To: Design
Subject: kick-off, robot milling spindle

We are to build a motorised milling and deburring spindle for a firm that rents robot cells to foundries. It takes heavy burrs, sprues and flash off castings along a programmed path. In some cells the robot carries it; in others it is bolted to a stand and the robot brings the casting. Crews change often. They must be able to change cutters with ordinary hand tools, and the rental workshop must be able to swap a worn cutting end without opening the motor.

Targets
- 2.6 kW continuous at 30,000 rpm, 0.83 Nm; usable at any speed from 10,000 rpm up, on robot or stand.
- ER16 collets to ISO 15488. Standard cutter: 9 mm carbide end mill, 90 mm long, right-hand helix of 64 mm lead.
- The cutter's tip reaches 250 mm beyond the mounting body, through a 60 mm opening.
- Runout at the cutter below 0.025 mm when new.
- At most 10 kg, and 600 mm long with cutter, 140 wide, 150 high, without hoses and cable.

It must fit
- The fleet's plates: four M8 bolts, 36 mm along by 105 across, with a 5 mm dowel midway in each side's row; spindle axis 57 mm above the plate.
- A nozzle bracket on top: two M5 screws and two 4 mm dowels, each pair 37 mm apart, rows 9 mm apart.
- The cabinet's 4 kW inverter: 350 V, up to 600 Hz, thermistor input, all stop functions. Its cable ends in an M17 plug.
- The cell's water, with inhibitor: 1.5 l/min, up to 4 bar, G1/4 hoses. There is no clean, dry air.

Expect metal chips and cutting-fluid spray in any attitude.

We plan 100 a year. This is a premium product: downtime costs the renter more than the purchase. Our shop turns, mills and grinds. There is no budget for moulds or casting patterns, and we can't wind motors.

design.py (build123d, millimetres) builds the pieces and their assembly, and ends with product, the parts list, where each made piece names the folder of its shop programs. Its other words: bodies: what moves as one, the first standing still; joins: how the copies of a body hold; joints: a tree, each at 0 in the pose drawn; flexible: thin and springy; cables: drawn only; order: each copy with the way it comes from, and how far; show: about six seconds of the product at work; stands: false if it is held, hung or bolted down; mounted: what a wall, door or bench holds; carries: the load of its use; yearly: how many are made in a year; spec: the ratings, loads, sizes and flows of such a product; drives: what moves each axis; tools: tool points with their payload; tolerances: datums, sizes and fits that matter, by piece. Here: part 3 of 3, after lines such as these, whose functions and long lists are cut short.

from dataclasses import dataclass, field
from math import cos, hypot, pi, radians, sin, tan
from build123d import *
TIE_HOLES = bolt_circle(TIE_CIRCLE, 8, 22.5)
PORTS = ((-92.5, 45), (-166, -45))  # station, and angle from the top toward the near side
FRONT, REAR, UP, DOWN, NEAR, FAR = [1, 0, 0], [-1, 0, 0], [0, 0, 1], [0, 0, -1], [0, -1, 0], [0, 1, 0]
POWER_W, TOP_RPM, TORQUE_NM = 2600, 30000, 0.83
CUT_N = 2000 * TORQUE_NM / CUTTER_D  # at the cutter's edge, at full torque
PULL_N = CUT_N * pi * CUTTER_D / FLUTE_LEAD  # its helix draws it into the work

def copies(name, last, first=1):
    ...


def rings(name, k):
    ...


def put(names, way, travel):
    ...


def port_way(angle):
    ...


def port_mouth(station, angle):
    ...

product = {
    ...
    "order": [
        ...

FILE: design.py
        {"group": "rotor", "steps": [
            {"put": ["Motor shaft-1"]},
            put("Rotor-1", REAR, 120),  # at 300 C
            put("Rotor nut-1", REAR, 45),
            put(rings("Motor", 2), REAR, 25),
            put("Motor locknut-2", REAR, 15),  # then balanced in two planes, at the rotor nut and the collar; the weights are left out
        ]},
        {"group": "front shield", "steps": [
            {"put": ["Adapter ring-1"]},
            put("Dowel-2", REAR, 18),
            put("End O-ring-2", REAR, 12),
            put("Dowel-3", FRONT, 10),
            put(rings("Motor", 1), REAR, 20),
            put("Circlip-1", REAR, 10),
            put("@rotor", REAR, 40),
            put("Motor locknut-1", FRONT, 30),
            put("Coupling hub-2", FRONT, 20),  # at 150 C
            put("Hub screw-3", NEAR, 15),
            put("Hub screw-4", FAR, 15),
            put("Coupling spider-1", FRONT, 20),
        ]},
        {"group": "rear shield", "steps": [
            {"put": ["Rear shield-1"]},
            put("Dowel-4", FRONT, 15),
            put("End O-ring-1", FRONT, 10),
            put("Lead sleeve-1", UP, 20),
            put("Elbow gasket-1", UP, 20),
            put("Connector elbow-1", UP, 30),
            put(copies("Elbow screw", 2), UP, 45),
            put("Receptacle gasket-1", REAR, 10),
            put(["Receptacle-1", "Contact insert-1"], REAR, 15),  # wired on the bench; the leads' free ends are drawn down into the room and take their plug there
            put(copies("Receptacle screw", 4), REAR, 25),
        ]},
        {"group": "motor", "steps": [
            {"put": ["@housing"]},
            put("@stator", REAR, 115),  # its key pin into the keyway
            put("@front shield", FRONT, 135),
            put(copies("Case screw", 6), FRONT, 30),
            put("@rear shield", REAR, 35),  # the stator's socket and lug pass through its window
            put(copies("Case screw", 12, 7), REAR, 25),
            put(copies("Earth lug", 2), REAR, 15),
            put(copies("Earth washer", 2), REAR, 15),
            put(copies("Earth screw", 2), REAR, 20),
            put(["Motor socket-1", "Motor plug-1"], REAR, 15),
            put("Wave spring-1", REAR, 15),
            put("Cover gasket-1", REAR, 15),
            put("Rear cover-1", REAR, 15),
            put(copies("Cover screw", 4), REAR, 15),
            put("Blanking screw-3", UP, 15),  # once the running motor is trimmed to G2.5 at its front locknut, through this hole
            *[put(f"Port plug-{k}", port_way(angle), 15) for k, (_, angle) in enumerate(PORTS, 1)],  # for shipping: the hoses' fittings take their place
        ]},
        {"group": "tool shaft", "steps": [
            {"put": ["Tool shaft-1"]},
            put("Labyrinth ring-1", REAR, 235),
            put(rings("Nose", 2), REAR, 225),
            put(["Nose inner spacer-1", "Nose outer spacer-1"], REAR, 215),
            put(rings("Nose", 1), REAR, 205),
            put("Nose locknut-1", REAR, 200),
            put(rings("Tail", 2), REAR, 75),
            put(["Tail inner spacer-1", "Tail outer spacer-1"], REAR, 70),
            put(rings("Tail", 1), REAR, 65),
            put("Tail locknut-1", REAR, 60),
            put("Coupling hub-1", REAR, 20),  # at 150 C
            put("Hub screw-1", UP, 15),
            put("Hub screw-2", DOWN, 15),  # then balanced complete, on its own bearings, to G2.5 in two planes: at the nose and the tail locknut
        ]},
        {"group": "chuck", "steps": [{"put": ["Collet nut-1"]}, put("Collet-1", REAR, 25)]},
        {"put": ["Block-1"]},
        put("Quill-1", REAR, 265),  # into the block at 120 C, up to its flange
        put("Rating plate-1", NEAR, 10),
        put(copies("Drive rivet", 4), NEAR, 10),
        put(copies("Blanking screw", 2), UP, 12),
        put("@motor", REAR, 35),
        put(copies("Tie screw", len(TIE_HOLES)), FRONT, 80),
        put("@tool shaft", FRONT, 255),  # by hand: both bearing pairs are in their bores before the jaws meet, and the nose is turned until they slip in
        put("Nose ring-1", FRONT, 40),
        put("@chuck", FRONT, 25),
        put("End mill-1", FRONT, 40),
    ],
    "show": [
        {"move": {"spindle": 360}, "seconds": 1.5},
        {"move": {"spindle": 2520}, "seconds": 3.5, "steady": True},
        {"move": {"spindle": 2880}, "seconds": 1},
    ],
    "carries": [{"on": ["End mill-1"], "newtons": round(hypot(CUT_N, PULL_N)), "way": [PULL_N / hypot(CUT_N, PULL_N), CUT_N / hypot(CUT_N, PULL_N), 0]}],
    "stands": False,
    "mounted": ["Block-1"],  # by four M8 bolts and two dowels, which belong to the robot's adapter plate or the stand
    "spec": {
        "grams": 8600,
        "volts": 350,
        "watts": POWER_W,
        "mates": [[name, "G1/4"] for name in copies("Port boss", 2)],
        "loads": [{"joint": "spindle", "newton_metres": TORQUE_NM}],
        "flows": [{"of": "water", "bar": 4, "in": port_mouth(*PORTS[0]), "out": port_mouth(*PORTS[1]), "bore": 2.5}],  # with inhibitor; 1.5 l/min carry off 500 W
    },
}
